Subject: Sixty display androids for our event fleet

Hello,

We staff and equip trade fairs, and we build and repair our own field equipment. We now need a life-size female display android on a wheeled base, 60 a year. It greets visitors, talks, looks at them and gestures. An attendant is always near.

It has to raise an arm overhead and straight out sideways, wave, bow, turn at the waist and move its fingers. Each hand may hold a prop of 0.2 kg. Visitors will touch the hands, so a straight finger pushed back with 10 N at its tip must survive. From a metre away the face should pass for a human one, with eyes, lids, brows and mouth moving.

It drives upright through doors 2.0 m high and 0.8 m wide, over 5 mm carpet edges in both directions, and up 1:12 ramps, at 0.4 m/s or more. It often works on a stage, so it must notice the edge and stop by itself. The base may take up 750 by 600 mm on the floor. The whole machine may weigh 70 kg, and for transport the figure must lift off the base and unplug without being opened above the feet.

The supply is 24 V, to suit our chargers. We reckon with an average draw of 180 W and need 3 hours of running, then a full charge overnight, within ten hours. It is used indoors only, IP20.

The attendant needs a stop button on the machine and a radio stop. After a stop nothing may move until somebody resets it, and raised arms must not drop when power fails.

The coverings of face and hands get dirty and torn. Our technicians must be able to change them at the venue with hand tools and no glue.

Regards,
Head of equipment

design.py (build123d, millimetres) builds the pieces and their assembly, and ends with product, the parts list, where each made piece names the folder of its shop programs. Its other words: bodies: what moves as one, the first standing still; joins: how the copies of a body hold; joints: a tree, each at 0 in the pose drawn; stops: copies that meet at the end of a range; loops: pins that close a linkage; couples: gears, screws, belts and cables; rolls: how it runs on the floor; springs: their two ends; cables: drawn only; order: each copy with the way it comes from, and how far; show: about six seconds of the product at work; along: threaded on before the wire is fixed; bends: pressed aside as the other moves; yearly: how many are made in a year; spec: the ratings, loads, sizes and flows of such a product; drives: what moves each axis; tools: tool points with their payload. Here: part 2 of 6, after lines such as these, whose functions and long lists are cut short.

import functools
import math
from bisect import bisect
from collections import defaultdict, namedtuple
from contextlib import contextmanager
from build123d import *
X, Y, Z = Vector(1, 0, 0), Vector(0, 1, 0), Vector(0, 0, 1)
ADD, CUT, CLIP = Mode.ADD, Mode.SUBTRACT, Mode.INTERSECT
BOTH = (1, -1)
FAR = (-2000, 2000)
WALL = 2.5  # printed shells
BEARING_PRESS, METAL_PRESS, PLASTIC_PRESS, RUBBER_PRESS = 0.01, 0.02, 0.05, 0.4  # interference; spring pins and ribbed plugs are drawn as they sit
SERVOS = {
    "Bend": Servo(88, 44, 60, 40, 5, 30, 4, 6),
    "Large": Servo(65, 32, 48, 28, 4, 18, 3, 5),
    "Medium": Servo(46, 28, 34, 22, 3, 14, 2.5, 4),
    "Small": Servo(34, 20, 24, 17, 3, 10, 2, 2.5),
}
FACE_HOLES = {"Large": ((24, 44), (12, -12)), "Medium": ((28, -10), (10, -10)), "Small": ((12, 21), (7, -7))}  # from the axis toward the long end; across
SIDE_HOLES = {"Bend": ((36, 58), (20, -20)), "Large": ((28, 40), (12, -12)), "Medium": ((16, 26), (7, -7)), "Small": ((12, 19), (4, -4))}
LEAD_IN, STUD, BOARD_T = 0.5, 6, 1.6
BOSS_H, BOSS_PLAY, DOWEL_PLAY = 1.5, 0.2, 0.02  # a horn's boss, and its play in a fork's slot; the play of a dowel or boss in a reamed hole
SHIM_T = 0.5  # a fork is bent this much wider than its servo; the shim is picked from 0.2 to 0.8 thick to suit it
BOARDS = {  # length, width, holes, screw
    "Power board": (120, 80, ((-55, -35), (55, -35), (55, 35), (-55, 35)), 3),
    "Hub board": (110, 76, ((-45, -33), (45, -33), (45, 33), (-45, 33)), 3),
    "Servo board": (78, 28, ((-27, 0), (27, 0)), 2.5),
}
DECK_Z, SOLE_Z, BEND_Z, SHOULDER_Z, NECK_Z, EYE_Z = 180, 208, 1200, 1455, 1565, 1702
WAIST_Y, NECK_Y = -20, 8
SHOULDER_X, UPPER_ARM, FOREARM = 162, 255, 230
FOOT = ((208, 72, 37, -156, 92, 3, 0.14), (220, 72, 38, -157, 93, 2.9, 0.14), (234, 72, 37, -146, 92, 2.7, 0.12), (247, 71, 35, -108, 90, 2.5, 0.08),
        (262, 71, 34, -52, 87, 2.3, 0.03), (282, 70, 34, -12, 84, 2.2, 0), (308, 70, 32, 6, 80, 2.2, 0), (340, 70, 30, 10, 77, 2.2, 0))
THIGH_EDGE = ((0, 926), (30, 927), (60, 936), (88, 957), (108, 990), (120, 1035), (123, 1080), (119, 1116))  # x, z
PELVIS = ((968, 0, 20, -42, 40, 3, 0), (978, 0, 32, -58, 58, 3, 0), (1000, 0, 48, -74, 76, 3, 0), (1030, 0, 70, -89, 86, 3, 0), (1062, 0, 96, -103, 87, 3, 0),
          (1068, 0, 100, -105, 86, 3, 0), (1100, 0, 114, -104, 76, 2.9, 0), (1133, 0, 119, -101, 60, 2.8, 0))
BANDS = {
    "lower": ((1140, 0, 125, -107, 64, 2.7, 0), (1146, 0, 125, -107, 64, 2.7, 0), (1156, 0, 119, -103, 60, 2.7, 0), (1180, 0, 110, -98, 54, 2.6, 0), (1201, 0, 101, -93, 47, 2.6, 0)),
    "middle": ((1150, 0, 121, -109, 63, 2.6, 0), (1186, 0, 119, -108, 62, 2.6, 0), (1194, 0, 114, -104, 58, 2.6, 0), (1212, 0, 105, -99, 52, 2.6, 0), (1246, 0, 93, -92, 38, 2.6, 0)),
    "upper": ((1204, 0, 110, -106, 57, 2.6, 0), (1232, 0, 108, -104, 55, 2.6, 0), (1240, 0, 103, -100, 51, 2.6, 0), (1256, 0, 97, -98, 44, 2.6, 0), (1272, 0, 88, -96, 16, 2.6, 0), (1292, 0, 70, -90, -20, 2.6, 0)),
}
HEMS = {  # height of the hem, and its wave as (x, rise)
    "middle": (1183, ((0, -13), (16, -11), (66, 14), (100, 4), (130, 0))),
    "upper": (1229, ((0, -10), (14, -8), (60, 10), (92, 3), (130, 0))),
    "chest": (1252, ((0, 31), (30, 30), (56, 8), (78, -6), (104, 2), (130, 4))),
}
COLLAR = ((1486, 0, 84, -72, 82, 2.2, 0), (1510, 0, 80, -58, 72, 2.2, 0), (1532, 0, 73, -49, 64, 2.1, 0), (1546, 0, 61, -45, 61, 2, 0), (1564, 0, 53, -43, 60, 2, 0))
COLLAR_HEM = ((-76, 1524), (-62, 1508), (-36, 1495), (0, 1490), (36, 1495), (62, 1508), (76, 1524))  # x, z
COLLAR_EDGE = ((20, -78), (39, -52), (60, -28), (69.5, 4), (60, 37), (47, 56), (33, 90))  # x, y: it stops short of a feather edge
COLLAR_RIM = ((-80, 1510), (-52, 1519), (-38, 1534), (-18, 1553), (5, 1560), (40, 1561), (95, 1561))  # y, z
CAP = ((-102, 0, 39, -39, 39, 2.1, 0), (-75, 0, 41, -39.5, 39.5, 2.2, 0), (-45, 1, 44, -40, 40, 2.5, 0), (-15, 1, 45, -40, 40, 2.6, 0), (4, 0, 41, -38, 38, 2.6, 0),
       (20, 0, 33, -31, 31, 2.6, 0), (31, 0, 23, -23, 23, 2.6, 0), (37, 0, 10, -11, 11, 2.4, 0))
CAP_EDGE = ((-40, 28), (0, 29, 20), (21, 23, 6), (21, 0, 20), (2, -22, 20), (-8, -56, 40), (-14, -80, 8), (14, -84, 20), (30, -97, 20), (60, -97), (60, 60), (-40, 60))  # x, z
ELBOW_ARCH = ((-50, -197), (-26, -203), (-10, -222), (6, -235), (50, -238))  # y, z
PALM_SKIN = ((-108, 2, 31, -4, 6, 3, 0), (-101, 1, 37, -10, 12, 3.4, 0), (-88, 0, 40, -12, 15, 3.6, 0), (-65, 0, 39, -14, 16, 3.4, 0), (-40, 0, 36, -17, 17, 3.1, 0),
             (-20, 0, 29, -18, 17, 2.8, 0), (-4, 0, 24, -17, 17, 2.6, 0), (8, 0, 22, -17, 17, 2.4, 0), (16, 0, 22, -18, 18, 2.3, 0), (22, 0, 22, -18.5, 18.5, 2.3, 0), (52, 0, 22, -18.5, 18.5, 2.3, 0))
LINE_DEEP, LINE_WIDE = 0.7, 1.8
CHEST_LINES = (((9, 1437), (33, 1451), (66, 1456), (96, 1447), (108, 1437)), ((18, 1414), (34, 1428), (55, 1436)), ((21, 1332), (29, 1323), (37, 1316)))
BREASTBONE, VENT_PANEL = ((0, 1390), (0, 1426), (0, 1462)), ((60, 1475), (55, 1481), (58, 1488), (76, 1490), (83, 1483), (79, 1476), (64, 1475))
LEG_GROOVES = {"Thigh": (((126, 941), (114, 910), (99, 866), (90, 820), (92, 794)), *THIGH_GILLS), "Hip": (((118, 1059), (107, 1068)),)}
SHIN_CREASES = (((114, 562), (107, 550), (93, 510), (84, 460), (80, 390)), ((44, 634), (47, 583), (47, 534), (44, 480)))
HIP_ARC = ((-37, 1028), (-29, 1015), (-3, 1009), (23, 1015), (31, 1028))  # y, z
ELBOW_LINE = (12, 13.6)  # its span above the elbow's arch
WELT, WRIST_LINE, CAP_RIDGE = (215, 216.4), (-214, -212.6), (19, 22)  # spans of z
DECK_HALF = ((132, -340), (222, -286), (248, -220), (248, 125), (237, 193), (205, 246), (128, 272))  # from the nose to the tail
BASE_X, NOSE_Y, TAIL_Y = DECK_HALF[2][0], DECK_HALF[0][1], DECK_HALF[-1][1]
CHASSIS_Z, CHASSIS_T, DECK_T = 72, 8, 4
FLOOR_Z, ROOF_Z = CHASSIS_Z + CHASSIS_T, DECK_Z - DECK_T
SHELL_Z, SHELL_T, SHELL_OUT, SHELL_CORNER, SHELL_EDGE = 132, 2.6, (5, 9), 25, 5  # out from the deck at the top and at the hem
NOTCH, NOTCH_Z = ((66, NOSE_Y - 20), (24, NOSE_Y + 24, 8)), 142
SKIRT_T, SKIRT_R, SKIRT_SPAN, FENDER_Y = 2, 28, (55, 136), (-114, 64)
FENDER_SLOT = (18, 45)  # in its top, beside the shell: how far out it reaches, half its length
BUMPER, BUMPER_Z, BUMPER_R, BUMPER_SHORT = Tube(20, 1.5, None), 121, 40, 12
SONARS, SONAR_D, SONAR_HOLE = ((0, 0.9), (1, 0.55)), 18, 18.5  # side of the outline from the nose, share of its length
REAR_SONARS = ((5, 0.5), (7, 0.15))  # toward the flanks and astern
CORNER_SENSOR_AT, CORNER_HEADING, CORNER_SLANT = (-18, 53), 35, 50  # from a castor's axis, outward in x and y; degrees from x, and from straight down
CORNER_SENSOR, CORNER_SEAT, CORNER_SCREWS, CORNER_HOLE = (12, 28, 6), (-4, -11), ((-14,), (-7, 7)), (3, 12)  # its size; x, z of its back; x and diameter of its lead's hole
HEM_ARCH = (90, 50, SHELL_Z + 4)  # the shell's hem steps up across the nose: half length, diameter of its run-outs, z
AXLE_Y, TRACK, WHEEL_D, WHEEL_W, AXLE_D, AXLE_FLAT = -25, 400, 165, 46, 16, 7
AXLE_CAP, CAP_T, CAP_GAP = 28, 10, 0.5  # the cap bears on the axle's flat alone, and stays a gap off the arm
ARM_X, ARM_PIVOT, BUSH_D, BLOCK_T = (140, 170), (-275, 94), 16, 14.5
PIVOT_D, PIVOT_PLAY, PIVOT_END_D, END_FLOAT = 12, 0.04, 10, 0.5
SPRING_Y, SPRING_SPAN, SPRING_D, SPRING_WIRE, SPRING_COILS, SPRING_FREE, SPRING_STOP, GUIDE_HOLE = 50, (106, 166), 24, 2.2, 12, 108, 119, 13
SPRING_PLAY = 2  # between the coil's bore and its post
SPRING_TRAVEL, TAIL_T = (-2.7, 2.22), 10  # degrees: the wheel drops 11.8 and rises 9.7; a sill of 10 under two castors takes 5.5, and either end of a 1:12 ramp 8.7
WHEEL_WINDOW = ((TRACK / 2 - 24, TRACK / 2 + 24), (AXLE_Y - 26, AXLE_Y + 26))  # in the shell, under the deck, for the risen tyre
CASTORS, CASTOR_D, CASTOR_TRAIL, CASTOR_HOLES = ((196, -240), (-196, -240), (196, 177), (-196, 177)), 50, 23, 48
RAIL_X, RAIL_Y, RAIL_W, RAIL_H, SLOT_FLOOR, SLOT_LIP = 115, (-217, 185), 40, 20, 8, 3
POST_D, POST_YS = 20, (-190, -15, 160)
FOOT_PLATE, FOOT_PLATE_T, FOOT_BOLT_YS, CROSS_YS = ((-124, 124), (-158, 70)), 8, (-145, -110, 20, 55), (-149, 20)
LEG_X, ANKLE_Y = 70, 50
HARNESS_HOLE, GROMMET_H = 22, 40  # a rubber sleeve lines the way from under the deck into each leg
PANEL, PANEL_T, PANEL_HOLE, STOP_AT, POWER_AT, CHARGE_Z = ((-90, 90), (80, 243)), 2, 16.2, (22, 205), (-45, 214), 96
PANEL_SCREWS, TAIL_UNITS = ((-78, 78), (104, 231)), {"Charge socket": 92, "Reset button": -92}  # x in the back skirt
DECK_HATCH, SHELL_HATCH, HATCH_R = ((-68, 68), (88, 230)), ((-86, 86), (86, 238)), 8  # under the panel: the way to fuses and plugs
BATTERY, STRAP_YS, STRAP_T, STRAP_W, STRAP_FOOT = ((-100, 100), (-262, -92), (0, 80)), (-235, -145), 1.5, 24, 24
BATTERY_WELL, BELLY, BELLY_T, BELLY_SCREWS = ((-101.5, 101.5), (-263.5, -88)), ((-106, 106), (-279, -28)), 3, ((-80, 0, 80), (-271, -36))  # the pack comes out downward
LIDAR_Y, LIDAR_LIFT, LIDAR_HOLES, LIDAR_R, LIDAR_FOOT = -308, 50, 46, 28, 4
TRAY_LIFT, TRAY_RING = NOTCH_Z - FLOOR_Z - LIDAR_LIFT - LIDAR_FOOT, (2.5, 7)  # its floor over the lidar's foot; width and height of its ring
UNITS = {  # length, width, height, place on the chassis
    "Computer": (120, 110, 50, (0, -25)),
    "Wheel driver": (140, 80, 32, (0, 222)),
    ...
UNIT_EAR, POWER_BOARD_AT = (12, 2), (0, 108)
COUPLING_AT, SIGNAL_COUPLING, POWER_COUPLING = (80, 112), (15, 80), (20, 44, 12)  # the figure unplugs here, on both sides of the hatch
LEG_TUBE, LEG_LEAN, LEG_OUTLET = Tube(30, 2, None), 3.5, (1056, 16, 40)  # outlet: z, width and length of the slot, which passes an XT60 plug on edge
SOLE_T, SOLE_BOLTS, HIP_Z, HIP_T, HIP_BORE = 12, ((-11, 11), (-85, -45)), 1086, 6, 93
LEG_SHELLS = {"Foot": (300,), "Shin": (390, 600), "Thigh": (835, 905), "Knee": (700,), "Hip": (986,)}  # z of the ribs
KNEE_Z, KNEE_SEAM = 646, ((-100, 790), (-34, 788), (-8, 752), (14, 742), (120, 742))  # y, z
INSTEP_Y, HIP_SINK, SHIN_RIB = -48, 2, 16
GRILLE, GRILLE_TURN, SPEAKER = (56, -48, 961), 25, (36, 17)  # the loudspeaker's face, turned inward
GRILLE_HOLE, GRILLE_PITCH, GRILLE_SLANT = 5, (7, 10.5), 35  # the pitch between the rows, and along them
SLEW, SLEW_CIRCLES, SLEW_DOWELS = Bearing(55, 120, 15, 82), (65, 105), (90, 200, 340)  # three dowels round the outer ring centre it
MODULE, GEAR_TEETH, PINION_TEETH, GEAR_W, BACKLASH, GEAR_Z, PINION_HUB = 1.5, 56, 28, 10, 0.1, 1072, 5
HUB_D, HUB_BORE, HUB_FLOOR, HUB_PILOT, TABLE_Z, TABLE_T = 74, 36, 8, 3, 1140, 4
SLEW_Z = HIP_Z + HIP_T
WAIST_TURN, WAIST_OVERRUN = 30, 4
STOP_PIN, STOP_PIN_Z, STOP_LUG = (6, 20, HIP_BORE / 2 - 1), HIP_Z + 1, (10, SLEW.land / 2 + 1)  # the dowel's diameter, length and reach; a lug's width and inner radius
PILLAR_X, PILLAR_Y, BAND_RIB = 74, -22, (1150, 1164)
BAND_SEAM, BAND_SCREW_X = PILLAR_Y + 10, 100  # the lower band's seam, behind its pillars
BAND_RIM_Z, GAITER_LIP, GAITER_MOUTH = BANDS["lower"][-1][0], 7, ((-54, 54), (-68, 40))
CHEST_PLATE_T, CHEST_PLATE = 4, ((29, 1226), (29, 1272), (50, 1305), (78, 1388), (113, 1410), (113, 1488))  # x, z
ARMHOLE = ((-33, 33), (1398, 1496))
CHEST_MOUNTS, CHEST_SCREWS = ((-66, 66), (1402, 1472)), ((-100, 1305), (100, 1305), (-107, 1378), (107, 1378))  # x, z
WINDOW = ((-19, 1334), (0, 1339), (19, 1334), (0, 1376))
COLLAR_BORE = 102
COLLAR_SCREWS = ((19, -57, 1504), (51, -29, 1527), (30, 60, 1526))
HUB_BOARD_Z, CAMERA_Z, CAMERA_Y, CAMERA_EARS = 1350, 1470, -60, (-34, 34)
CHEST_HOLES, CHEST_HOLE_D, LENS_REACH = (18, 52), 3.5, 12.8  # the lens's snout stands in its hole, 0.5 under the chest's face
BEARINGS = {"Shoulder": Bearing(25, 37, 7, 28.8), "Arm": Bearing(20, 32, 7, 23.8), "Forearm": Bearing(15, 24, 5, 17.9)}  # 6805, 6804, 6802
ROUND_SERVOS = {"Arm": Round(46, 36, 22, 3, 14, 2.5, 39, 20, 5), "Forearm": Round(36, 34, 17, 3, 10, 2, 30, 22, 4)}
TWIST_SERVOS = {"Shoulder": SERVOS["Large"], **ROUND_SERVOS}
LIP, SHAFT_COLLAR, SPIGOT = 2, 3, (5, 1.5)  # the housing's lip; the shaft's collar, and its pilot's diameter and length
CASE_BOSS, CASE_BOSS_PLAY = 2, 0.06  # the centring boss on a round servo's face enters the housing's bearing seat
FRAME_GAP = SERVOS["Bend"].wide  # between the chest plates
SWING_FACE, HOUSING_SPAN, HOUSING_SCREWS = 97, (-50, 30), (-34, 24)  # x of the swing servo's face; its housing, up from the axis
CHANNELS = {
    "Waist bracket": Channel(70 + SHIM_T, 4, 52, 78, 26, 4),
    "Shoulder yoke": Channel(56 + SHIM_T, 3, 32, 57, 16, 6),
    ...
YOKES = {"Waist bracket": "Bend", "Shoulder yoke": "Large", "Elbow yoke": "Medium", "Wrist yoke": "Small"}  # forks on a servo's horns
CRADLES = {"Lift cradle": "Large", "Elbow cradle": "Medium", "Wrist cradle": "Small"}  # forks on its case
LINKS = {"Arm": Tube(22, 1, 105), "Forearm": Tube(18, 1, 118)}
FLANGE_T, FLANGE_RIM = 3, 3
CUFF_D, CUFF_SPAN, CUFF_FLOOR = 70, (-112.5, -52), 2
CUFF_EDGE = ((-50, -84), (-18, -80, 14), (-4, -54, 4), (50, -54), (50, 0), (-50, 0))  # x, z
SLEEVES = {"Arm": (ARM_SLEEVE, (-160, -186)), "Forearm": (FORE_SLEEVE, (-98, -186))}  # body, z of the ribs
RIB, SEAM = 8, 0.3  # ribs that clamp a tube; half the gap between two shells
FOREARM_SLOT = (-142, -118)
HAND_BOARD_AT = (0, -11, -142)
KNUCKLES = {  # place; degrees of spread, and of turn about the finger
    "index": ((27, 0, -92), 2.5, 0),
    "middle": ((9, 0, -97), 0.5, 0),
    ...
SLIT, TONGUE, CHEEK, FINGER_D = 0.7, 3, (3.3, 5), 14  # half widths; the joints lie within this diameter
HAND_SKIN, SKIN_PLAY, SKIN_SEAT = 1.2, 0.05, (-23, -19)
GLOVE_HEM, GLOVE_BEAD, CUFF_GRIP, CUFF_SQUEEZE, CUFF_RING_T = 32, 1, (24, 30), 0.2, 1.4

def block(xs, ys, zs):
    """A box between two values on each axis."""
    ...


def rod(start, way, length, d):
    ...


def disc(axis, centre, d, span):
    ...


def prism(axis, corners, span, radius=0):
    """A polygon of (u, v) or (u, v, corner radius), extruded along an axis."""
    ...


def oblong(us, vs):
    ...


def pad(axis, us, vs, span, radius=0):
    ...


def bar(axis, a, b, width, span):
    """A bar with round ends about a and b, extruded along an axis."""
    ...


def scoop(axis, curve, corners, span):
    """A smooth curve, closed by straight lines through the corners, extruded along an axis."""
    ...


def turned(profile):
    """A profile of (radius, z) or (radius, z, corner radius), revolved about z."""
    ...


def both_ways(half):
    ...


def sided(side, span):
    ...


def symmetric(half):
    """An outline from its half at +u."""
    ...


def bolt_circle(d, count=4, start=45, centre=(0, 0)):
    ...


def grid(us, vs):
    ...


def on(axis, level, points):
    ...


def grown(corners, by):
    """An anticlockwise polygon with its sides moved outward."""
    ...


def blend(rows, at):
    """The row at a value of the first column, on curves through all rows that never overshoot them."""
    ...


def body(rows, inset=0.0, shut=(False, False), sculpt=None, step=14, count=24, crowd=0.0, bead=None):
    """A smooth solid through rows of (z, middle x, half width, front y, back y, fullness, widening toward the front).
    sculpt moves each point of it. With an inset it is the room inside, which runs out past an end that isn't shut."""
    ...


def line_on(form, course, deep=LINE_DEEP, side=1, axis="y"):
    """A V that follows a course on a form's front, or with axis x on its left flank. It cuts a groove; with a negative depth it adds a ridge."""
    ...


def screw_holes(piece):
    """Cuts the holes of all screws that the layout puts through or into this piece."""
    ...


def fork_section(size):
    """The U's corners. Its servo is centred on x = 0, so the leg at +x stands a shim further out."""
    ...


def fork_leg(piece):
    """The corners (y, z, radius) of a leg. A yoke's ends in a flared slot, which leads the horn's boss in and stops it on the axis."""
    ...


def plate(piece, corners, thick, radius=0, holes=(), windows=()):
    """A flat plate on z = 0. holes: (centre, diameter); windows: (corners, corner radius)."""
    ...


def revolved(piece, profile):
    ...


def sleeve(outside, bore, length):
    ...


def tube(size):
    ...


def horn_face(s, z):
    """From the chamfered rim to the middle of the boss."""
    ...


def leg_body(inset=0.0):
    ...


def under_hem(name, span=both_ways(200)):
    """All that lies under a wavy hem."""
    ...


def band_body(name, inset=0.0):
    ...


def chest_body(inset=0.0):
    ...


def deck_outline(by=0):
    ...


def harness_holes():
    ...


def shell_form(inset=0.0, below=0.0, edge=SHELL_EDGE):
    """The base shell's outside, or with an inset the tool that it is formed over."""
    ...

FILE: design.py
def sonar_planes():
    corners, planes = [Vector(-DECK_HALF[0][0], NOSE_Y), *(Vector(*p) for p in symmetric(DECK_HALF))], []
    for side, share in SONARS + REAR_SONARS:
        along = corners[side + 1] - corners[side]
        out = along.normalized().cross(Z)
        at = corners[side] + along * share + out * (sum(SHELL_OUT) / 2) + Z * (ROOF_Z + SHELL_Z) / 2
        normal = out * (ROOF_Z - SHELL_Z) + Z * (SHELL_OUT[1] - SHELL_OUT[0])
        planes += [Plane((s * at.X, at.Y, at.Z), z_dir=(s * normal.X, normal.Y, normal.Z)) for s in BOTH]
    return planes


def shell_holes():
    return harness_holes() + [(p, POST_D + 2) for p in grid(both_ways(RAIL_X), POST_YS)]


def shell_windows():
    return [oblong(*SHELL_HATCH), *(oblong(sorted(sided(s, WHEEL_WINDOW[0])), WHEEL_WINDOW[1]) for s in BOTH)]


def notch_corners():
    """The lidar's notch, drawn on past the shell."""
    (far_x, far_y), (x, y, _) = NOTCH
    return symmetric([(1.5 * far_x - 0.5 * x, 1.5 * far_y - 0.5 * y), (x, y)])


def make_base_shell():
    with BuildPart() as shell:
        add(shell_form())
        add(shell_form(SHELL_T, 1), mode=CUT)
        add(prism("z", notch_corners(), (NOTCH_Z, DECK_Z), NOTCH[1][2]), mode=CUT)
        add([disc("z", centre, d, (ROOF_Z - 5, DECK_Z)) for centre, d in shell_holes()], mode=CUT)
        add([prism("z", corners, (ROOF_Z - 5, DECK_Z), HATCH_R) for corners in shell_windows()], mode=CUT)
        add(bar("z", *grid(both_ways(HEM_ARCH[0]), (NOSE_Y - HEM_ARCH[1] / 2,)), HEM_ARCH[1], (SHELL_Z - 1, HEM_ARCH[2])), mode=CUT)
        add([rod(p.origin + p.z_dir, -p.z_dir, 6, SONAR_HOLE) for p in sonar_planes()], mode=CUT)
        screw_holes("Base shell")
    return shell.part


def skirt_line(half, by, short=0):
    """The corners of the outline round the nose or the tail, anticlockwise from fender to fender."""
    corners = deck_outline(by)
    if half == "front":
        return [(-BASE_X - by, FENDER_Y[0] - short), *corners[-3:], *corners[:3], (BASE_X + by, FENDER_Y[0] - short)]
    return [(BASE_X + by, FENDER_Y[1] + short), *corners[3:-3], (-BASE_X - by, FENDER_Y[1] + short)]


def make_skirt(half):
    def bent(by):
        first, *middle, last = skirt_line(half, by)
        return [first, *((*p, SKIRT_R + by) for p in middle), last]

    with BuildPart() as skirt:
        add(prism("z", bent(SKIRT_T) + bent(0)[::-1], SKIRT_SPAN))
        if half == "back":
            add([disc("y", (x, CHARGE_Z), PANEL_HOLE, (TAIL_Y, TAIL_Y + SKIRT_T)) for x in TAIL_UNITS.values()], mode=CUT)
        screw_holes(f"Skirt {half}")
    return skirt.part


def bumper_line(half):
    return on("z", BUMPER_Z, skirt_line(half, SKIRT_T + BUMPER.d / 2 + 0.05, BUMPER_SHORT))


def make_bumper(half):
    points = bumper_line(half)
    with BuildPart() as bumper:
        with BuildLine() as path:
            FilletPolyline(*points, radius=BUMPER_R)
        with BuildSketch(Plane(points[0], Z, points[1] - points[0])):
            Circle(BUMPER.d / 2)
            Circle(BUMPER.d / 2 - BUMPER.wall, mode=CUT)
        sweep(path=path.wire())
    return bumper.part


def make_tube_plug():
    bore = (BUMPER.d + PLASTIC_PRESS) / 2 - BUMPER.wall
    return revolved("Tube plug", [(0, -10), (bore, -10, 1), (bore, 0), (BUMPER.d / 2, 0), (BUMPER.d / 2, 5, 4), (0, 5)])


def make_fender():
    half = (FENDER_Y[1] - FENDER_Y[0]) / 2 - 1
    with BuildPart() as fender:
        add(prism("y", [(0, 58), (24, 58, 6), (24, 166, 6), (10, 166), (10, SHELL_Z - 1), (0, SHELL_Z - 1)], both_ways(half)))
        add(prism("x", symmetric([(half, 50), (half, 148, 8), (half - 14, 170)]), (-1, 30)), mode=CLIP)
        add([pad("x", both_ways(half - 12), (84, 160), (0, 21), 4), pad("x", both_ways(half - 42), (62, 90), (0, 21), 4)], mode=CUT)
        add(pad("z", (0, FENDER_SLOT[0]), both_ways(FENDER_SLOT[1]), (SHELL_Z, DECK_Z), 3), mode=CUT)
        screw_holes("Fender")
    return fender.part


def make_sonar():
    r = SONAR_D / 2
    return revolved("Sonar", [(0, -18), (r, -18, 0.5), (r, 0), (11, 0), (11, 2, 1), (7.5, 2), (7.5, 1.5), (0, 1.5)])


def make_drop_sensor():
    r = SONAR_D / 2
    return revolved("Drop sensor", [(0, -32), (r, -32, 0.5), (r, 0), (11, 0), (11, 3, 1), (7, 3), (7, 2), (0, 2)])


def corner_seat():
    return Pos(CORNER_SEAT[0], 0, CORNER_SEAT[1]) * Rot(0, 180 - CORNER_SLANT, 0)


def make_sensor_holder():
    (high, wide, _), (lead_x, lead_d) = CORNER_SENSOR, CORNER_HOLE
    top, toe = ((corner_seat() * Pos(x, 0)).position for x in (-high, high / 2 + 1))
    with BuildPart() as holder:
        add(pad("z", (CORNER_SCREWS[0][0] - 4, lead_x + lead_d / 2 + 1), both_ways(wide / 2), (-3, 0), 3))
        add(prism("y", [(top.X, top.Z), (toe.X, toe.Z), (toe.X - 1.5, toe.Z), (toe.X - 1.5, top.Z)], both_ways(wide / 2)))
        add(disc("z", (lead_x, 0), lead_d - 0.5, (0, CHASSIS_T + 1)))  # lines the lead's hole in the chassis
        add(disc("z", (lead_x, 0), lead_d - 3.5, FAR), mode=CUT)
        screw_holes("Sensor holder")
    return holder.part


def make_corner_sensor():
    high, wide, deep = CORNER_SENSOR
    with BuildPart() as sensor:
        add(pad("z", both_ways(high / 2), both_ways(wide / 2), (0, UNIT_EAR[1]), 2))
        add(pad("z", both_ways(high / 2), both_ways(wide / 2 - 6.5), (0, deep), 1.5))
        add([disc("z", (0, y), 3, (deep - 0.5, deep)) for y in both_ways(2.5)], mode=CUT)  # emitter and receiver
        screw_holes("Corner sensor")
    return sensor.part


def make_lidar():
    r = LIDAR_R
    with BuildPart() as lidar:
        add(pad("z", both_ways(r), both_ways(r), (0, LIDAR_FOOT), 5))
        add(turned([(0, LIDAR_FOOT), (r, LIDAR_FOOT), (r, 20), (r - 2, 20), (r - 2, 41, 3), (20, 41), (20, 40), (0, 40)]))
        screw_holes("Lidar")
    return lidar.part


def make_lidar_tray():
    """Shuts the floor of the notch, below the lidar's beam."""
    centre, (wide, high), bore = (0, LIDAR_Y), TRAY_RING, 2 * LIDAR_R + 1
    back = LIDAR_Y + LIDAR_HOLES / 2
    with BuildPart() as tray:
        add(pad("z", both_ways(NOTCH[0][0]), (NOTCH[0][1], back + 5), (NOTCH_Z - WALL, NOTCH_Z), 5))
        add([pad("z", sorted(sided(s, (LIDAR_HOLES / 2 - 5, LIDAR_R))), (back - 5, back + 5), (NOTCH_Z - TRAY_LIFT, NOTCH_Z)) for s in BOTH])
        add(disc("z", centre, bore + 2 * wide, (NOTCH_Z, NOTCH_Z + high)).cut(block(FAR, (LIDAR_Y, 0), FAR)))
        add(shell_form(SHELL_T + 0.5), mode=CLIP)
        add([disc("z", centre, bore, FAR), block(both_ways(LIDAR_HOLES / 2 - 5), (LIDAR_Y, 0), FAR)], mode=CUT)  # open behind, for the lead
        screw_holes("Lidar tray")
    return tray.part


def make_hub_motor_stator():
    reach, middle = TRACK / 2 - ARM_X[0] + 3, (TRACK - sum(ARM_X)) / 2
    with BuildPart() as stator:
        add(turned([(0, -14), (55, -14), (55, 14), (10, 14), (10, TRACK / 2 - ARM_X[1]), (AXLE_D / 2, TRACK / 2 - ARM_X[1]), (AXLE_D / 2, reach), (0, reach)]))
        add(block((AXLE_FLAT, 20), FAR, (middle - AXLE_CAP / 2 - 0.1, middle + AXLE_CAP / 2 + 0.1)), mode=CUT)  # the flat that the cap bears on
    return stator.part


def make_hub_motor_wheel():
    w, r = WHEEL_W / 2, WHEEL_D / 2
    return revolved("Hub motor wheel", [(0, 3 - w), (60, 3 - w), (62, -w), (r, -w, 10), (r, w, 10), (62, w), (60, w - 3), (10.05, w - 3), (10.05, 14.1), (55.5, 14.1), (55.5, -14.1), (0, -14.1)])


def make_swing_arm():
    y, seat, top = AXLE_Y, WHEEL_D / 2 - AXLE_FLAT + CAP_GAP, SPRING_SPAN[0]
    eye, end = top - ARM_PIVOT[1], SPRING_Y + 15
    nose, low = ARM_PIVOT[0] - eye, ARM_PIVOT[1] - eye
    side = [(nose, low, eye), (nose + 30, low, 8), (y - 42, low + 10, 8), (y - 30, seat, 8), (y + 28, seat, 8), (y + 41, top - TAIL_T, 8), (end, top - TAIL_T, 2), (end, top, 2), (nose, top, eye)]
    with BuildPart() as arm:
        add(prism("x", side, both_ways((ARM_X[1] - ARM_X[0]) / 2)))
        add([bar("x", (y, WHEEL_D / 2), (y, 40), AXLE_D, FAR), disc("x", ARM_PIVOT, BUSH_D, FAR), disc("z", (0, SPRING_Y), GUIDE_HOLE, FAR)], mode=CUT)
        screw_holes("Swing arm")
    return arm.part


def make_axle_cap():
    return plate("Axle cap", oblong(both_ways(AXLE_CAP / 2), both_ways(26)), CAP_T, 3)


def make_pivot_block():
    with BuildPart() as pillow:
        add(prism("x", symmetric([(24, FLOOR_Z - ARM_PIVOT[1]), (24, 11, 2)]), both_ways(BLOCK_T)))
        add(disc("x", (0, 0), PIVOT_END_D, FAR), mode=CUT)
        screw_holes("Pivot block")
    return pillow.part


def pivot_profile():
    """The bush runs on the journal. The thinner end is pressed into the block as far as the journal's shoulder, which leaves the arm its end float."""
    run, journal, end = ARM_X[1] - ARM_X[0] + END_FLOAT, (PIVOT_D - PIVOT_PLAY) / 2, PIVOT_END_D / 2 + METAL_PRESS
    return [(10, -2), (10, 0), (journal, 0), (journal, run), (end, run), (end, run + 2 * BLOCK_T - 1), (end - LEAD_IN, run + 2 * BLOCK_T)]


def make_pivot_pin():
    profile = pivot_profile()
    return revolved("Pivot pin", [(0, profile[0][1]), *profile, (0, profile[-1][1])])


def make_pivot_bush():
    return sleeve(BUSH_D + 2 * METAL_PRESS, PIVOT_D, ARM_X[1] - ARM_X[0])


def spring_post_profile():
    stop, top = SPRING_STOP - FLOOR_Z, SPRING_SPAN[1] - FLOOR_Z
    guide, head = (SPRING_D - SPRING_PLAY) / 2 - SPRING_WIRE, SPRING_D / 2 + 1
    return [(4.5, 0), (5, LEAD_IN), (5, stop), (guide, stop), (guide, top), (head, top), (head, top + 4)]


def make_spring_post():
    profile = spring_post_profile()
    return revolved("Spring post", [(0, 0), *profile, (0, profile[-1][1])])


def make_wheel_spring():
    return sleeve(SPRING_D, SPRING_D - 2 * SPRING_WIRE, SPRING_SPAN[1] - SPRING_SPAN[0])


def make_castor_plate():
    with BuildPart() as top:
        add(pad("z", both_ways(30), both_ways(30), (-2, 0), 5))
        add(turned([(0, -2), (15, -2), (18, -5.9), (4, -5.9), (4, -12.1), (6, -12.1), (4, -14), (0, -14)]))
        screw_holes("Castor plate")
    return top.part


def make_castor_fork():
    axle = (-CASTOR_TRAIL, CASTOR_D / 2 - CHASSIS_Z)
    with BuildPart() as fork:
        add(prism("y", [(18, -10), (-18, -10), (axle[0] - 10, axle[1] - 8, 6), (axle[0] + 5, axle[1] - 8, 6), (18, -16)], both_ways(14.5)))
        add(block(FAR, both_ways(12.5), (-80, -12)), mode=CUT)
        add(turned([(0, -10), (20, -10), (18, -6), (0, -6)]))
        add(disc("z", (0, 0), 8.2, FAR), mode=CUT)
        add([disc("y", axle, 6, both_ways(15)), *(disc("y", axle, 10, sided(s, (14.5, 18.5))) for s in BOTH)])
    return fork.part


def make_castor_wheel():
    half = [(3.1, 12.3), (7, 12.3), (7, 5), (17, 5), (18, 10), (CASTOR_D / 2, 10, 3)]
    return revolved("Castor wheel", half + [(p[0], -p[1], *p[2:]) for p in reversed(half)])


def make_deck_post():
    return revolved("Deck post", oblong((0, POST_D / 2), (0, ROOF_Z - FLOOR_Z)))


def rail_section():
    """Outline and voids of the slot 8 profile."""
    lip = RAIL_H - SLOT_LIP
    rim = symmetric([(RAIL_W / 2, 0), (RAIL_W / 2, RAIL_H - 1), (RAIL_W / 2 - 1, RAIL_H), (4.1, RAIL_H), (4.1, lip), (8, lip), (8, SLOT_FLOOR)])
    return rim, [oblong(sided(s, (11, RAIL_W / 2 - 3)), (3, lip)) for s in BOTH]


def make_rail():
    rim, voids = rail_section()
    return plate("Rail", rim, RAIL_Y[1] - RAIL_Y[0], windows=[(void, 0) for void in voids])


def make_rail_cap():
    with BuildPart() as cap:
        add(pad("z", both_ways(RAIL_W / 2), (0, RAIL_H), (0, 4), 1.5))
        add([pad("z", sided(s, (11.15, RAIL_W / 2 - 3.15)), (3.15, RAIL_H - SLOT_LIP - 0.15), (-8, 0), 1) for s in BOTH])
    return cap.part


def make_slot_nut():
    return plate("Slot nut", oblong(both_ways(7.5), both_ways(11)), 6, 1)


def make_cross_member():
    return plate("Cross member", oblong(both_ways(RAIL_X - RAIL_W / 2 - 0.5), both_ways(RAIL_H / 2)), RAIL_H)


def make_foot_plate():
    return plate("Foot plate", oblong(*FOOT_PLATE), FOOT_PLATE_T, 6, harness_holes())


def make_harness_grommet():
    return sleeve(HARNESS_HOLE + RUBBER_PRESS, HARNESS_HOLE - 4, GROMMET_H)


def make_service_panel():
    return plate("Service panel", oblong(*PANEL), PANEL_T, 14, [(STOP_AT, PANEL_HOLE), (POWER_AT, PANEL_HOLE)])


def make_battery():
    with BuildPart() as pack:
        add(prism("y", symmetric([(BATTERY[0][1], 0), (BATTERY[0][1], BATTERY[2][1] + 2, 4)]), BATTERY[1]))
        add([block(FAR, (y - STRAP_W / 2 - 0.2, y + STRAP_W / 2 + 0.2), (BATTERY[2][1] - 0.05, 99)) for y in STRAP_YS], mode=CUT)  # grooves for the straps
        add(block((77, 99), (BATTERY[1][1], BATTERY[1][1] + 8), (54, 66)))  # XT90 socket
    return pack.part


def strap_line():
    """The strap's underside, from foot to foot."""
    x, top = BATTERY[0][1] + 1, BATTERY[2][1]
    return symmetric([(x + STRAP_FOOT, 0), (x, 0), (x, top)])


def make_battery_strap():
    (end, _), (x, _), (_, top) = strap_line()[:3]
    t = STRAP_T
    with BuildPart() as strap:
        add(prism("y", symmetric([(x, top, t), (x, 0, 2 * t), (end, 0), (end, t), (x + t, t, t), (x + t, top + t, 2 * t)]), both_ways(STRAP_W / 2)))
        screw_holes("Battery strap")
    return strap.part


def make_belly_plate():
    return plate("Belly plate", oblong(*BELLY), BELLY_T, 8)


def make_battery_pad():
    return plate("Battery pad", oblong(both_ways(95), both_ways(15)), CHASSIS_T)


def make_unit(piece):
    long, wide, high, _ = UNITS[piece]
    with BuildPart() as unit:
        add(pad("z", both_ways(long / 2), both_ways(wide / 2), (0, high), 3))
        add(pad("z", both_ways(long / 2 + UNIT_EAR[0]), both_ways(wide / 4), (0, UNIT_EAR[1]), 3))
        if piece not in ("Contactor", "Radio stop"):
            with Locations((0, 0, high)), GridLocations(10, 0, long // 10 - 1, 1):  # cooling fins
                Box(5, wide, high / 3, mode=CUT)
        if piece in ("Computer", "Converter 12 V"):  # sockets in both ends, over the ears
            add([block(sided(s, (long / 2 - 3, long)), both_ways(wide / 3), (high / 4, high * 0.7)) for s in BOTH], mode=CUT)
        else:  # sockets in both sides
            add([block(both_ways(long / 3), sided(s, (wide / 2 - 3, wide)), (high / 4, high * 0.7)) for s in BOTH], mode=CUT)
        screw_holes(piece)
    return unit.part


def panel_unit(piece, deep, collar, high):
    """The body of a switch or socket for a 16 mm panel hole."""
    return revolved(piece, [(0, -deep), (7, -deep), (7, -10), (8, -10), (8, 0), (collar / 2, 0), (collar / 2, high, 1), (0, high)])


def make_stop_switch():
    return panel_unit("Stop switch", 30, 20, 9)


def make_stop_mushroom():
    return revolved("Stop mushroom", [(0, 9), (6, 9), (6, 14), (15, 14), (15, 27, 8), (0, 27)])


def make_power_switch():
    return panel_unit("Power switch", 28, 24, 6)


def make_charge_socket():
    return panel_unit("Charge socket", 16, 19, 6)


def make_reset_button():
    return panel_unit("Reset button", 24, 19, 4)


def make_signal_coupling():
    r, half = SIGNAL_COUPLING[0] / 2, SIGNAL_COUPLING[1] / 2
    end = [(r, half - 16), (4.5, half - 10), (4.5, half), (0, half)]
    return revolved("Signal coupling", end + [(x, -z) for x, z in reversed(end)])


def make_power_coupling():
    wide, long, high = POWER_COUPLING
    with BuildPart() as coupling:
        add(pad("y", both_ways(8), (2, high - 2), both_ways(long / 2), 2))
        add([block(both_ways(wide / 2), (-18, 0), (0, high)), pad("z", both_ways(wide / 2 + 7), (-14, -4), (0, UNIT_EAR[1]), 2)])  # the socket's holder
        screw_holes("Power coupling")
    return coupling.part


# ---------------------------------------------------------------- Legs and pelvis


def leg_y(z):
    """Where the leg tube's axis is at a height."""
    return ANKLE_Y - (z - SOLE_Z - SOLE_T) * math.tan(math.radians(LEG_LEAN))


def leg_frame(side=1):
    return Pos(side * LEG_X, ANKLE_Y, SOLE_Z + SOLE_T) * Rot(LEG_LEAN, 0, 0)


def along_leg(z):
    return (z - SOLE_Z - SOLE_T) / math.cos(math.radians(LEG_LEAN))


def leg_bore(side=1):
    return leg_frame(side) * disc("z", (0, 0), LEG_TUBE.d, (0, along_leg(HIP_Z)))

def leg_half(half):
    s = -1 if half == "front" else 1
    return leg_frame() * block(both_ways(400), sided(s, (SEAM, 400)), (-100, 1100))


def outlet_slot(axis, more, span):
    _, wide, long = LEG_OUTLET
    return bar(axis, *((0, v) for v in both_ways((long - wide) / 2)), wide + more, span)


def make_leg_tube():
    long, mitre = along_leg(HIP_Z), 20 * math.tan(math.radians(LEG_LEAN))
    with BuildPart() as column:
        add(disc("z", (0, 0), LEG_TUBE.d, (-5, long + 5)))
        add(disc("z", (0, 0), LEG_TUBE.d - 2 * LEG_TUBE.wall, FAR), mode=CUT)
        add(prism("x", [(-20, mitre), (20, -mitre), (20, long - mitre), (-20, long + mitre)], both_ways(20)), mode=CLIP)
        add(Pos(0, 0, along_leg(LEG_OUTLET[0])) * outlet_slot("y", 0, (-20, 0)), mode=CUT)
    return column.part


def make_outlet_grommet():
    with BuildPart() as grommet:
        add([outlet_slot("z", 2, (-1.5, -0.2)), outlet_slot("z", RUBBER_PRESS, (-0.2, 5.6)), outlet_slot("z", 4, (5.6, 7))])
        add(outlet_slot("z", -3, (-2, 8)), mode=CUT)
    return grommet.part


def make_sole_plate():
    return plate("Sole plate", symmetric([(23, -100, 6), (23, 21, 18)]), SOLE_T, holes=[((0, 0), HARNESS_HOLE)])


def make_hip_plate():
    rim = symmetric([(36, -86), (62, -50), (100, -24), (100, 18), (48, 64)])
    (wide, inner), flank = STOP_LUG, STOP_PIN[0] / 2
    lugs = [block(sided(s, (flank, flank + wide)), (-HIP_BORE / 2, 0), (0, HIP_T)).rotate(Axis.Z, s * (WAIST_TURN + WAIST_OVERRUN)) for s in BOTH]
    with BuildPart() as hip:
        add(prism("z", rim, (0, HIP_T), 10))
        with Locations((0, WAIST_Y)):
            Hole(HIP_BORE / 2)
            add(lugs)
            Hole(inner)
        screw_holes("Hip plate")
    return hip.part


@functools.cache
def pelvis_body(inset=0.0):
    return body(PELVIS, inset, (True, False), step=6, count=32)


def speaker_plane():
    return Plane(GRILLE, z_dir=(-Y).rotate(Axis.Z, -GRILLE_TURN), x_dir=Z)


def above_thigh(shift):
    curve = [(x - shift, z + shift) for x, z in THIGH_EDGE]
    return scoop("y", curve, [(200, curve[-1][1]), (200, 1200), (curve[0][0], 1200)], both_ways(200))


def above_knee(shift):
    return prism("x", [*((y, z + shift) for y, z in KNEE_SEAM), (120, 1200), (-100, 1200)], (0, 200), 8)


@functools.cache
def leg_shell(part):
    """One length of the left leg's skin, with the ribs that clamp the tube, before it is halved."""
    rib = SHIN_RIB if part == "Shin" else RIB
    ribs = [block((LEG_X - 26, LEG_X + 26), both_ways(200), (z - rib / 2, z + rib / 2)).cut(leg_bore()) for z in LEG_SHELLS[part]]
    if part == "Foot":
        outside, room = (body(FOOT, inset, step=9, count=40) for inset in (0, WALL))
    elif part == "Hip":
        outside, room = leg_body(HIP_SINK), leg_body(HIP_SINK + WALL)
        ribs.append(speaker_plane() * turned([(15.5, 0), (18.1, 0), (18.1, -3), (20, -3), (20, 30), (15.5, 30)]))  # the loudspeaker's seat
    else:
        outside, room = leg_body(), leg_body(WALL)
    with BuildPart() as shell:
        add(outside)
        add(room.cut(*ribs), mode=CUT)
        if part == "Foot":
            seams = block((0, 200), (INSTEP_Y - 0.7, INSTEP_Y + 0.7), (WELT[0], 300)).fuse(block((0, 200), both_ways(200), WELT))
            add(seams.cut(body(FOOT, 0.9, step=9, count=40)), mode=CUT)
        elif part == "Shin":
            add(block(FAR, FAR, (FOOT[-1][0] + 2 * SEAM, KNEE_Z - SEAM)), mode=CLIP)
            add([line_on(outside, course, -LINE_DEEP) for course in SHIN_CREASES])
        elif part == "Knee":
            add([block(FAR, FAR, (0, KNEE_Z)), above_knee(-SEAM)], mode=CUT)
        elif part == "Thigh":
            add(above_knee(SEAM), mode=CLIP)
            add(above_thigh(-SEAM), mode=CUT)
            add(line_on(outside, HIP_ARC, axis="x"), mode=CUT)
        else:
            add(above_thigh(SEAM), mode=CLIP)
            add(pelvis_body(-0.6), mode=CUT)
            holes = [(GRILLE_PITCH[0] * row, GRILLE_PITCH[1] * (k - (3 - abs(row)) / 2)) for row in (-1, 0, 1) for k in range(4 - abs(row))]
            add([speaker_plane() * Rot(0, 0, GRILLE_SLANT) * disc("z", p, GRILLE_HOLE, (1.5, 40)) for p in holes], mode=CUT)
        for course in LEG_GROOVES.get(part, ()):
            add(line_on(outside, course), mode=CUT)
    return shell.part


@functools.cache
def make_leg_shell(part, half):
    with BuildPart() as shell:
        add(leg_shell(part))
        add(leg_half(half), mode=CLIP)
        screw_holes(f"{part} {half} left")
    return shell.part


def make_pelvis(half):
    lugs = [block(sided(s, (88, 130)), (-30, 24), (SLEW_Z, SLEW_Z + 12)) for s in BOTH] + [block(both_ways(6), (-20, 26), (960, 986))]
    with BuildPart() as shell:
        add(pelvis_body())
        add(leg_half(half), mode=CLIP)
        add(pelvis_body(WALL).cut(*lugs), mode=CUT)
        add([leg_bore(s) for s in BOTH], mode=CUT)
        add([leg_frame(s) * Pos(0, 0, along_leg(LEG_OUTLET[0])) * outlet_slot("y", 6, (-18, -5)) for s in BOTH], mode=CUT)  # for the grommets
        add([disc("x", (-34, 1004), 8, sided(s, (30, 70))) for s in BOTH], mode=CUT)  # for the loudspeakers' leads
        screw_holes(f"Pelvis {half}")
    return shell.part


def make_loudspeaker():
    r, deep = SPEAKER[0] / 2, SPEAKER[1]
    return revolved("Loudspeaker", [(0, -1.5), (r - 3, 0), (r, 0), (r, -2), (12, -8), (12, -deep), (0, -deep)])


# ---------------------------------------------------------------- Waist and chest


def make_waist_bearing_outer():
    return revolved("Waist bearing outer", oblong((SLEW.land / 2 + 0.1, SLEW.outside / 2), (0, SLEW.wide)))


def make_waist_bearing_inner():
    return revolved("Waist bearing inner", oblong((SLEW.bore / 2, SLEW.land / 2), (0, SLEW.wide)))


def spur_teeth(teeth):
    """An involute wheel on z = 0, pressure angle 20, with a tooth on +x."""
    pitch = MODULE * teeth / 2
    base, root, tip = pitch * math.cos(math.radians(20)), pitch - 1.25 * MODULE, pitch + MODULE

    def involute(r):
        angle = math.acos(min(base / r, 1))
        return math.tan(angle) - angle

    def at(r, k, side):
        angle = 2 * math.pi * k / teeth + side * ((math.pi * MODULE / 2 - BACKLASH) / (2 * pitch) + involute(pitch) - involute(r))
        return Vector(r * math.cos(angle), r * math.sin(angle))

    start, edges = max(base, root), []
    for k in range(teeth):
        for side in (-1, 1):
            edges.append(Edge.make_spline([at(start + (tip - start) * share, k, side) for share in (0, 0.15, 0.4, 0.7, 1)]))
            if start > root:
                edges.append(Edge.make_line(at(root, k, side), at(start, k, side)))
        edges += [Edge.make_line(at(tip, k, -1), at(tip, k, 1)), Edge.make_line(at(root, k, 1), at(root, k + 1, -1))]
    return Solid.extrude(Face(Wire.combine(edges)[0]), Z * GEAR_W)


def gear_profile():
    """The waist gear's blank, from its rim to the pilot in the bearing."""
    tip, face, pilot = MODULE * (GEAR_TEETH / 2 + 1), SLEW_Z - GEAR_Z, SLEW.bore / 2 - 0.02
    return [(tip, 0), (tip, GEAR_W), (HUB_D / 2, GEAR_W), (HUB_D / 2, face), (pilot, face), (pilot, face + HUB_PILOT - LEAD_IN), (pilot - LEAD_IN, face + HUB_PILOT)]


def make_waist_gear():
    profile, (d, long, reach) = gear_profile(), STOP_PIN
    with BuildPart() as gear:
        add(spur_teeth(GEAR_TEETH))
        add(turned([(0, GEAR_W), *profile[2:], (0, profile[-1][1])]))
        Hole(HUB_BORE / 2)
        add(disc("y", (0, STOP_PIN_Z - GEAR_Z), d - METAL_PRESS, (-reach, long - reach + 1.2)), mode=CUT)  # run-out for the reamer of the stop's seat
        screw_holes("Waist gear")
    return gear.part


def make_waist_pinion():
    with BuildPart() as pinion:
        add(spur_teeth(PINION_TEETH))
        add(disc("z", (0, 0), SERVOS["Large"].horn, (-PINION_HUB, 0)))
        screw_holes("Waist pinion")
    return pinion.part


def make_waist_servo_plate():
    return plate("Waist servo plate", symmetric([(18, -51), (47, -14), (47, 21)]), 3, 5, [((0, 0), SERVOS["Large"].horn + 2)])


def hub_profile():
    pilot = SLEW.bore / 2 - 0.02
    return [(pilot - LEAD_IN, -HUB_PILOT), (pilot, LEAD_IN - HUB_PILOT), (pilot, 0), (HUB_D / 2 + 2, 0), (HUB_D / 2 + 2, TABLE_Z - SLEW_Z - SLEW.wide)]


def make_waist_hub():
    profile = hub_profile()
    return revolved("Waist hub", [(HUB_BORE / 2, profile[0][1]), *profile, (HUB_BORE / 2, profile[-1][1])])


def make_turntable():
    return plate("Turntable", symmetric([(34, -40), (84, -34), (84, 30), (44, 48)]), TABLE_T, 8, [((0, 0), HUB_BORE)])


def make_lower_band(half):
    low, high = BAND_RIB
    ribs = [block(sided(s, (PILLAR_X, 140)), (PILLAR_Y - 2, PILLAR_Y + 2), BAND_RIB) for s in BOTH]
    ribs += [block(sided(s, (BAND_SCREW_X - 5, 140)), (PILLAR_Y - 2, BAND_SEAM + 8), (low, high + 1)) for s in BOTH]
    with BuildPart() as band:
        add(band_body("lower"))
        add(band_body("lower", WALL).cut(*ribs), mode=CUT)
        add([disc("z", (s * PILLAR_X, PILLAR_Y), 13, (TABLE_Z + TABLE_T, high + 1)) for s in BOTH])
        add(block(FAR, (-200, BAND_SEAM) if half == "front" else (BAND_SEAM + 0.05, 200), FAR), mode=CLIP)
        screw_holes(f"Lower band {half}")
    return band.part


@functools.cache
def gaiter_outside():
    """Both flounces, with the mouth for the chest's frame and the vents under the chest's arch."""
    with BuildPart() as outside:
        add([band_body(name).cut(under_hem(name)) for name in ("middle", "upper")])
        add(pad("z", *GAITER_MOUTH, (1250, 1300), 10), mode=CUT)
        add([bar("y", (s * 35, 1270), (s * 38, 1260), 3, (-120, -80)) for s in BOTH] + [disc("y", (x, 1270), 2.5, (-120, -80)) for x in (-18, -6, 6, 18)], mode=CUT)
    return outside.part


def within_rim(span, inset):
    """The lower band's outline between two heights, drawn in all round."""
    rows = []
    for z in span:
        centre, half, front, back, *form = blend(BANDS["lower"], z)
        rows.append((z, centre, half - inset, front + inset, back - inset, *form))
    return body(tuple(rows), step=span[1] - span[0])


@functools.cache
def gaiter_room():
    """The room inside. A ledge lies on the lower band's rim, and its lip hooks under that band's leaning wall."""
    ledge, lip, inside = (BAND_RIM_Z, BAND_RIM_Z + 2), (BAND_RIM_Z - GAITER_LIP, BAND_RIM_Z), WALL + 0.3
    with BuildPart() as room:
        add(band_body("middle", WALL))
        add(band_body("upper", WALL).cut(Pos(0, 0, WALL) * under_hem("upper")))
        add(block(FAR, FAR, ledge).cut(within_rim(ledge, inside + WALL + 1)), mode=CUT)
        add(within_rim(lip, inside).cut(within_rim(lip, inside + WALL)), mode=CUT)
    return room.part


def make_waist_gaiter():
    with BuildPart() as gaiter:
        add(gaiter_outside())
        add(gaiter_room(), mode=CUT)
    return gaiter.part


def chest_plate(piece):
    windows = [(oblong(both_ways(30), (1388, 1430)), 8), (oblong(both_ways(16), (1274, 1306)), 6)] + [(oblong(sided(s, (42, 92)), (1418, 1458)), 8) for s in BOTH]
    return plate(piece, symmetric(CHEST_PLATE), CHEST_PLATE_T, 5, windows=windows)


def make_breast_plate():
    return chest_plate("Breast plate")


def make_spine_plate():
    return chest_plate("Spine plate")


def collar_screws():
    """Each head, and the way it faces."""
    return [(Vector(s * x, y, z), (Vector(s * x, y - NECK_Y, 0).normalized() + Z * 0.8).normalized()) for x, y, z in COLLAR_SCREWS for s in BOTH]


@functools.cache
def chest_shell():
    face, level = FRAME_GAP / 2 + CHEST_PLATE_T, HEMS["chest"][0]
    bosses = [disc("y", p, 13, (face, 100)) for p in grid(*CHEST_MOUNTS)] + [rod(head, -way, 11.5, 7) for head, way in collar_screws()]
    bosses += [disc("y", (x, CAMERA_Z), 6.5, (-100, CAMERA_Y - 2)) for x in CAMERA_EARS]
    lugs = [block((x - math.copysign(6, x), math.copysign(140, x)), (-12, 12), (z - 6, z + 6)) for x, z in CHEST_SCREWS]
    with BuildPart() as shell:
        add(chest_body())
        add(chest_body(WALL).cut(*bosses, *lugs), mode=CUT)
        add(under_hem("chest", (-200, 0)), mode=CUT)
        add(block(FAR, (0, 200), (0, level + 3)), mode=CUT)
        add([pad("x", *ARMHOLE, sided(s, (100, 140)), 10) for s in BOTH] + [disc("z", (0, NECK_Y), COLLAR_BORE, (1495, 1600))], mode=CUT)
    return shell.part


def make_chest(half):
    with BuildPart() as shell:
        add(chest_shell())
        add(block(FAR, sided(-1 if half == "front" else 1, (SEAM, 200)), FAR), mode=CLIP)
        if half == "front":
            add(prism("y", WINDOW, (-140, -80), 1.5), mode=CUT)
            add([disc("y", (s * x, CAMERA_Z), CHEST_HOLE_D, (-100, -40)) for s, x in grid(BOTH, CHEST_HOLES)], mode=CUT)  # camera, microphone and vents
            add([bar("y", (s * 62, 1482), (s * 76, 1482), 3.5, (-100, -40)) for s in BOTH], mode=CUT)
            add([line_on(chest_body(), course, side=s) for s, course in [(1, BREASTBONE), *grid(BOTH, (*CHEST_LINES, VENT_PANEL))]], mode=CUT)
        else:
            add([bar("y", (-30, z), (30, z), 3, (40, 100)) for z in range(1400, 1441, 10)], mode=CUT)  # vents
            add([disc("y", p, 8, (-SEAM, 1)) for p in CHEST_SCREWS])  # lands that the screws draw onto the inserts
        screw_holes(f"Chest {half}")
    return shell.part


def make_chest_window():
    with BuildPart() as window:
        add(prism("y", grown(WINDOW, -0.1), (-140, -97), 1.4))
        add(chest_body(), mode=CLIP)
    return window.part


def make_chest_lamp():
    return revolved("Chest lamp", oblong((0, 7), (0, 5)))


def make_collar():
    with BuildPart() as collar:
        add(body(COLLAR, step=8))
        add(scoop("x", COLLAR_RIM, [(95, 1600), (-80, 1600)], both_ways(100)), mode=CUT)
        add(scoop("y", COLLAR_HEM, [(100, 1524), (100, 1400), (-100, 1400), (-100, 1524)], both_ways(100)), mode=CUT)
        for s in BOTH:
            edge = [(s * x, y) for x, y in COLLAR_EDGE]
            add(scoop("z", edge, [(s * 100, edge[-1][1]), (s * 100, edge[0][1])], (1400, 1600)), mode=CUT)
        add(disc("z", (0, NECK_Y), COLLAR_BORE - 5, FAR), mode=CUT)
        add(chest_body(-0.1), mode=CUT)
        screw_holes("Collar")
    return collar.part


def make_insert():
    return revolved("Insert", oblong((1.5, 2), (-4, 0)))


def make_camera():
    with BuildPart() as camera:
        add(pad("z", both_ways(40), both_ways(7), (0, 2), 2))
        add(Pos(CHEST_HOLES[0], 0) * turned([(0, 2), (4, 2), (4, 7), (1.5, 8.5), (1.5, LENS_REACH, 0.3), (0, LENS_REACH)]))
        add(disc("z", (-CHEST_HOLES[0], 0), 6, (2, 8)))
        screw_holes("Camera")
    return camera.part


# ---------------------------------------------------------------- Arms


def make_bearing_inner(joint):
    b = BEARINGS[joint]
    return sleeve(b.land, b.bore, b.wide)


def make_bearing_outer(joint):
    b = BEARINGS[joint]
    return sleeve(b.outside, b.land + 0.4, b.wide)


def seat_depth(joint):
    return TWIST_SERVOS[joint].proud + 2 * BEARINGS[joint].wide


def seat_profile(joint):
    """The N7 bore for a spacer and two bearings, from its mouth to the far side of the lip."""
    r, deep = (BEARINGS[joint].outside - BEARING_PRESS) / 2, seat_depth(joint)
    return [(r + LEAD_IN, 0), (r, LEAD_IN), (r, deep), (r - 2, deep), (r - 2, deep + LIP)]


def make_shoulder_housing():
    high = seat_depth("Shoulder") + LIP
    with BuildPart() as housing:
        add(pad("z", HOUSING_SPAN, both_ways(FRAME_GAP / 2), (0, high), 2))
        add(turned([(0, 0), *seat_profile("Shoulder"), (0, high)]), mode=CUT)
        screw_holes("Shoulder housing")
    return housing.part


def housing_profile(joint):
    r, high = ROUND_SERVOS[joint].d / 2, seat_depth(joint) + LIP
    return [(r - LEAD_IN, 0), (r, LEAD_IN), (r, high)]


def make_twist_housing(joint):
    with BuildPart() as housing:
        add(turned(housing_profile(joint) + seat_profile(joint)[::-1]))
        screw_holes(f"{joint} housing")
    return housing.part


def case_boss(joint):
    return CASE_BOSS if joint in ROUND_SERVOS else 0


def make_bearing_spacer(joint):
    outside = BEARINGS[joint].outside
    return sleeve(outside - 0.2, outside - 4, TWIST_SERVOS[joint].proud - case_boss(joint))


def shaft_profile(joint):
    b = BEARINGS[joint]
    r, collar, seat = (b.bore + BEARING_PRESS) / 2, math.floor(b.land) / 2, 2 * b.wide
    face, pilot = seat + SHAFT_COLLAR, SPIGOT[0] / 2 - 0.1
    return [(r - LEAD_IN, 0), (r, LEAD_IN), (r, seat), (collar, seat), (collar, face), (pilot, face), (pilot, face + SPIGOT[1] - LEAD_IN), (pilot - LEAD_IN, face + SPIGOT[1])]


def make_twist_shaft(joint):
    profile = shaft_profile(joint)
    with BuildPart() as shaft:
        add(turned([(0, 0), *profile, (0, profile[-1][1])]))
        add(disc("z", (0, 0), TWIST_SERVOS[joint].boss + DOWEL_PLAY, (0, 2 * BOSS_H + 1.2)), mode=CUT)  # run-out for the reamer of the boss's seat
        screw_holes(f"{joint} shaft")
    return shaft.part


def round_output(s, play=0.0):
    r = s.horn / 2 + play
    return turned([(0, -12 - play), (r + 2, -12 - play), (r + 2, -9 + play), (r, -9 + play), *([(r, s.proud), (0, s.proud)] if play else horn_face(s, s.proud))])


def make_twist_servo_case(joint):
    s = ROUND_SERVOS[joint]
    with BuildPart() as case:
        Cylinder(s.d / 2, s.long, align=(Align.CENTER, Align.CENTER, Align.MAX))
        chamfer(case.edges().filter_by(GeomType.CIRCLE), LEAD_IN)
        add(disc("z", (0, 0), BEARINGS[joint].outside - CASE_BOSS_PLAY, (0, CASE_BOSS)))
        add(round_output(s, 0.05), mode=CUT)
        add(block(both_ways(5), (s.d / 2 - 3, s.d), (8 - s.long, 13 - s.long)), mode=CUT)  # bus sockets
        screw_holes(f"{joint} twist servo case")
    return case.part


def make_twist_servo_output(joint):
    with BuildPart() as output:
        add(round_output(ROUND_SERVOS[joint]))
        screw_holes(f"{joint} twist servo output")
    return output.part


def web_hole(piece):
    """The hole in the middle of a channel's web: for a pilot, for cables, or for the driver that reaches down a tube."""
    return {"Shoulder yoke": SPIGOT[0], "Elbow cradle": 19, "Wrist cradle": 14.5, "Waist bracket": 32}.get(piece)


def make_channel(piece):
    """A bent U: the web lies under z = 0 and the legs rise at both ends of x."""
    size = CHANNELS[piece]
    with BuildPart() as fork:
        add(prism("y", fork_section(size), both_ways(100)))
        add(prism("x", [*((y, -2 * size.sheet) for y in both_ways(size.wide / 2)), *fork_leg(piece)], both_ways(size.inside)), mode=CLIP)
        if web_hole(piece):
            add(disc("z", (0, 0), web_hole(piece), (-size.sheet, 0)), mode=CUT)
        screw_holes(piece)
    return fork.part


def make_shim(fork):
    with BuildPart() as shim:
        if fork in YOKES:
            servo = SERVOS[YOKES[fork]]
            add(disc("z", (0, 0), servo.horn, (0, SHIM_T)))
            add(bar("z", (0, 0), (0, -servo.horn), servo.boss + BOSS_PLAY, (0, SHIM_T)), mode=CUT)
        else:
            (near, far), (across, _) = SIDE_HOLES[CRADLES[fork]]
            add(pad("z", both_ways(across + 4), both_ways((far - near) / 2 + 3), (0, SHIM_T), 2))
        screw_holes(f"{fork} shim")
    return shim.part


def cuff_band(inset, span):
    """The outline of the glove's cuff, moved inward; span: up from the wrist's axis."""
    _, x, half, front, back, *form = PALM_SKIN[-1]
    return body(tuple((z, x, half - inset, front + inset, back - inset, *form) for z in span), step=span[1] - span[0], count=32)


def make_cuff_ring():
    small, ((_, along), (across, _)) = SERVOS["Small"], FACE_HOLES["Small"]
    with BuildPart() as ring:
        add(cuff_band(HAND_SKIN, CUFF_GRIP))
        add(cuff_band(HAND_SKIN + CUFF_RING_T, (0, 40)), mode=CUT)
        add(cuff_band(HAND_SKIN + 0.5, (along - 3, CUFF_GRIP[0] + 1.5)).intersect(block((small.high / 2, 30), both_ways(across + 3), FAR)))  # its lug on the wrist servo
        screw_holes("Cuff ring")
    return ring.part


def make_link_tube(joint):
    return tube(LINKS[joint])


def make_link_flange(joint):
    with BuildPart() as flange:
        add(sleeve(LINKS[joint].d + 2 * FLANGE_RIM, SPIGOT[0], FLANGE_T))
        screw_holes(f"{joint} flange")
    return flange.part


def make_shoulder_cap():
    servo, (alongs, (across, _)) = SERVOS["Large"], FACE_HOLES["Large"]
    bosses = [disc("y", (across, -z), 10, sided(s, (servo.high / 2, 60))) for z in alongs for s in BOTH]
    with BuildPart() as cap:
        add(body(CAP, step=8))
        add(body(CAP, -1, step=8).intersect(block(FAR, FAR, CAP_RIDGE)))
        add(body(CAP, WALL, (False, True), step=8).cut(*bosses), mode=CUT)
        add(prism("y", CAP_EDGE, both_ways(60)), mode=CLIP)
        screw_holes("Shoulder cap")
    return cap.part


def make_shoulder_cuff():
    with BuildPart() as cuff:
        add(disc("z", (0, 0), CUFF_D, CUFF_SPAN))
        add(disc("z", (0, 0), CUFF_D - 2 * WALL, (CUFF_SPAN[0] + CUFF_FLOOR, 0)), mode=CUT)
        add(prism("y", CUFF_EDGE, both_ways(60)), mode=CUT)
        with BuildSketch(Plane.XY.offset(CUFF_SPAN[0])):
            Circle(LINKS["Arm"].d / 2 + FLANGE_RIM + 1.5)
            with Locations((0, 27), (0, -27)):  # cable ways
                SlotOverall(20, 7)
            with Locations(*bolt_circle(ROUND_SERVOS["Arm"].front)):  # clear of the heads of the housing's screws
                Circle(2.75)
        extrude(amount=CUFF_FLOOR, mode=CUT)
        screw_holes("Shoulder cuff")
    return cuff.part


@functools.cache
def sleeve_shell(joint):
    rows, heights = SLEEVES[joint]
    d = LINKS[joint].d
    ribs = [block(both_ways(d / 2 + 10), both_ways(60), (z - RIB / 2, z + RIB / 2)).cut(disc("z", (0, 0), d, FAR)) for z in heights]
    if joint == "Forearm":
        ribs[-1] = ribs[-1].cut(pad("z", (0, 13), (-17, -11.5), FAR, 2))  # for the wrist's lead and plug
        ribs += [disc("y", (0, HAND_BOARD_AT[2] + z), 5.5, (-60, HAND_BOARD_AT[1] - BOARD_T)) for z, _ in BOARDS["Servo board"][2]]
        ribs.append(Pos(0, 0, -FOREARM) * block(both_ways(40), both_ways(40), CUFF_GRIP).cut(cuff_band(CUFF_SQUEEZE, (0, 40))))
    with BuildPart() as shell:
        add(body(rows))
        add(body(rows, WALL).cut(*ribs), mode=CUT)
        if joint == "Arm":
            arch = scoop("x", ELBOW_ARCH, [(50, -300), (-50, -300)], both_ways(60))
            under, over = (Pos(0, 0, rise) * arch for rise in ELBOW_LINE)
            add([arch, over.cut(under).cut(body(rows, LINE_DEEP))], mode=CUT)
        else:
            add(pad("x", both_ways(2), FOREARM_SLOT, both_ways(60), 1.5), mode=CUT)
            add(block(both_ways(40), both_ways(40), WRIST_LINE).cut(body(rows, LINE_DEEP)), mode=CUT)
    return shell.part


def make_sleeve(joint, half):
    with BuildPart() as shell:
        add(sleeve_shell(joint))
        add(block(FAR, sided(-1 if half == "front" else 1, (SEAM, 100)), FAR), mode=CLIP)
        screw_holes(f"{joint} sleeve {half}")
    return shell.part


# ---------------------------------------------------------------- Hands


def knuckle(finger, side=1):
    (x, y, z), spread, turn = KNUCKLES[finger]
    return Pos(side * x, y, z) * Rot(0, -side * spread, 0) * Rot(0, 0, side * turn)


def cross_holes(*holes):
    add([disc("x", centre, d, both_ways(FINGER_D / 2)) for centre, d in holes], mode=CUT)
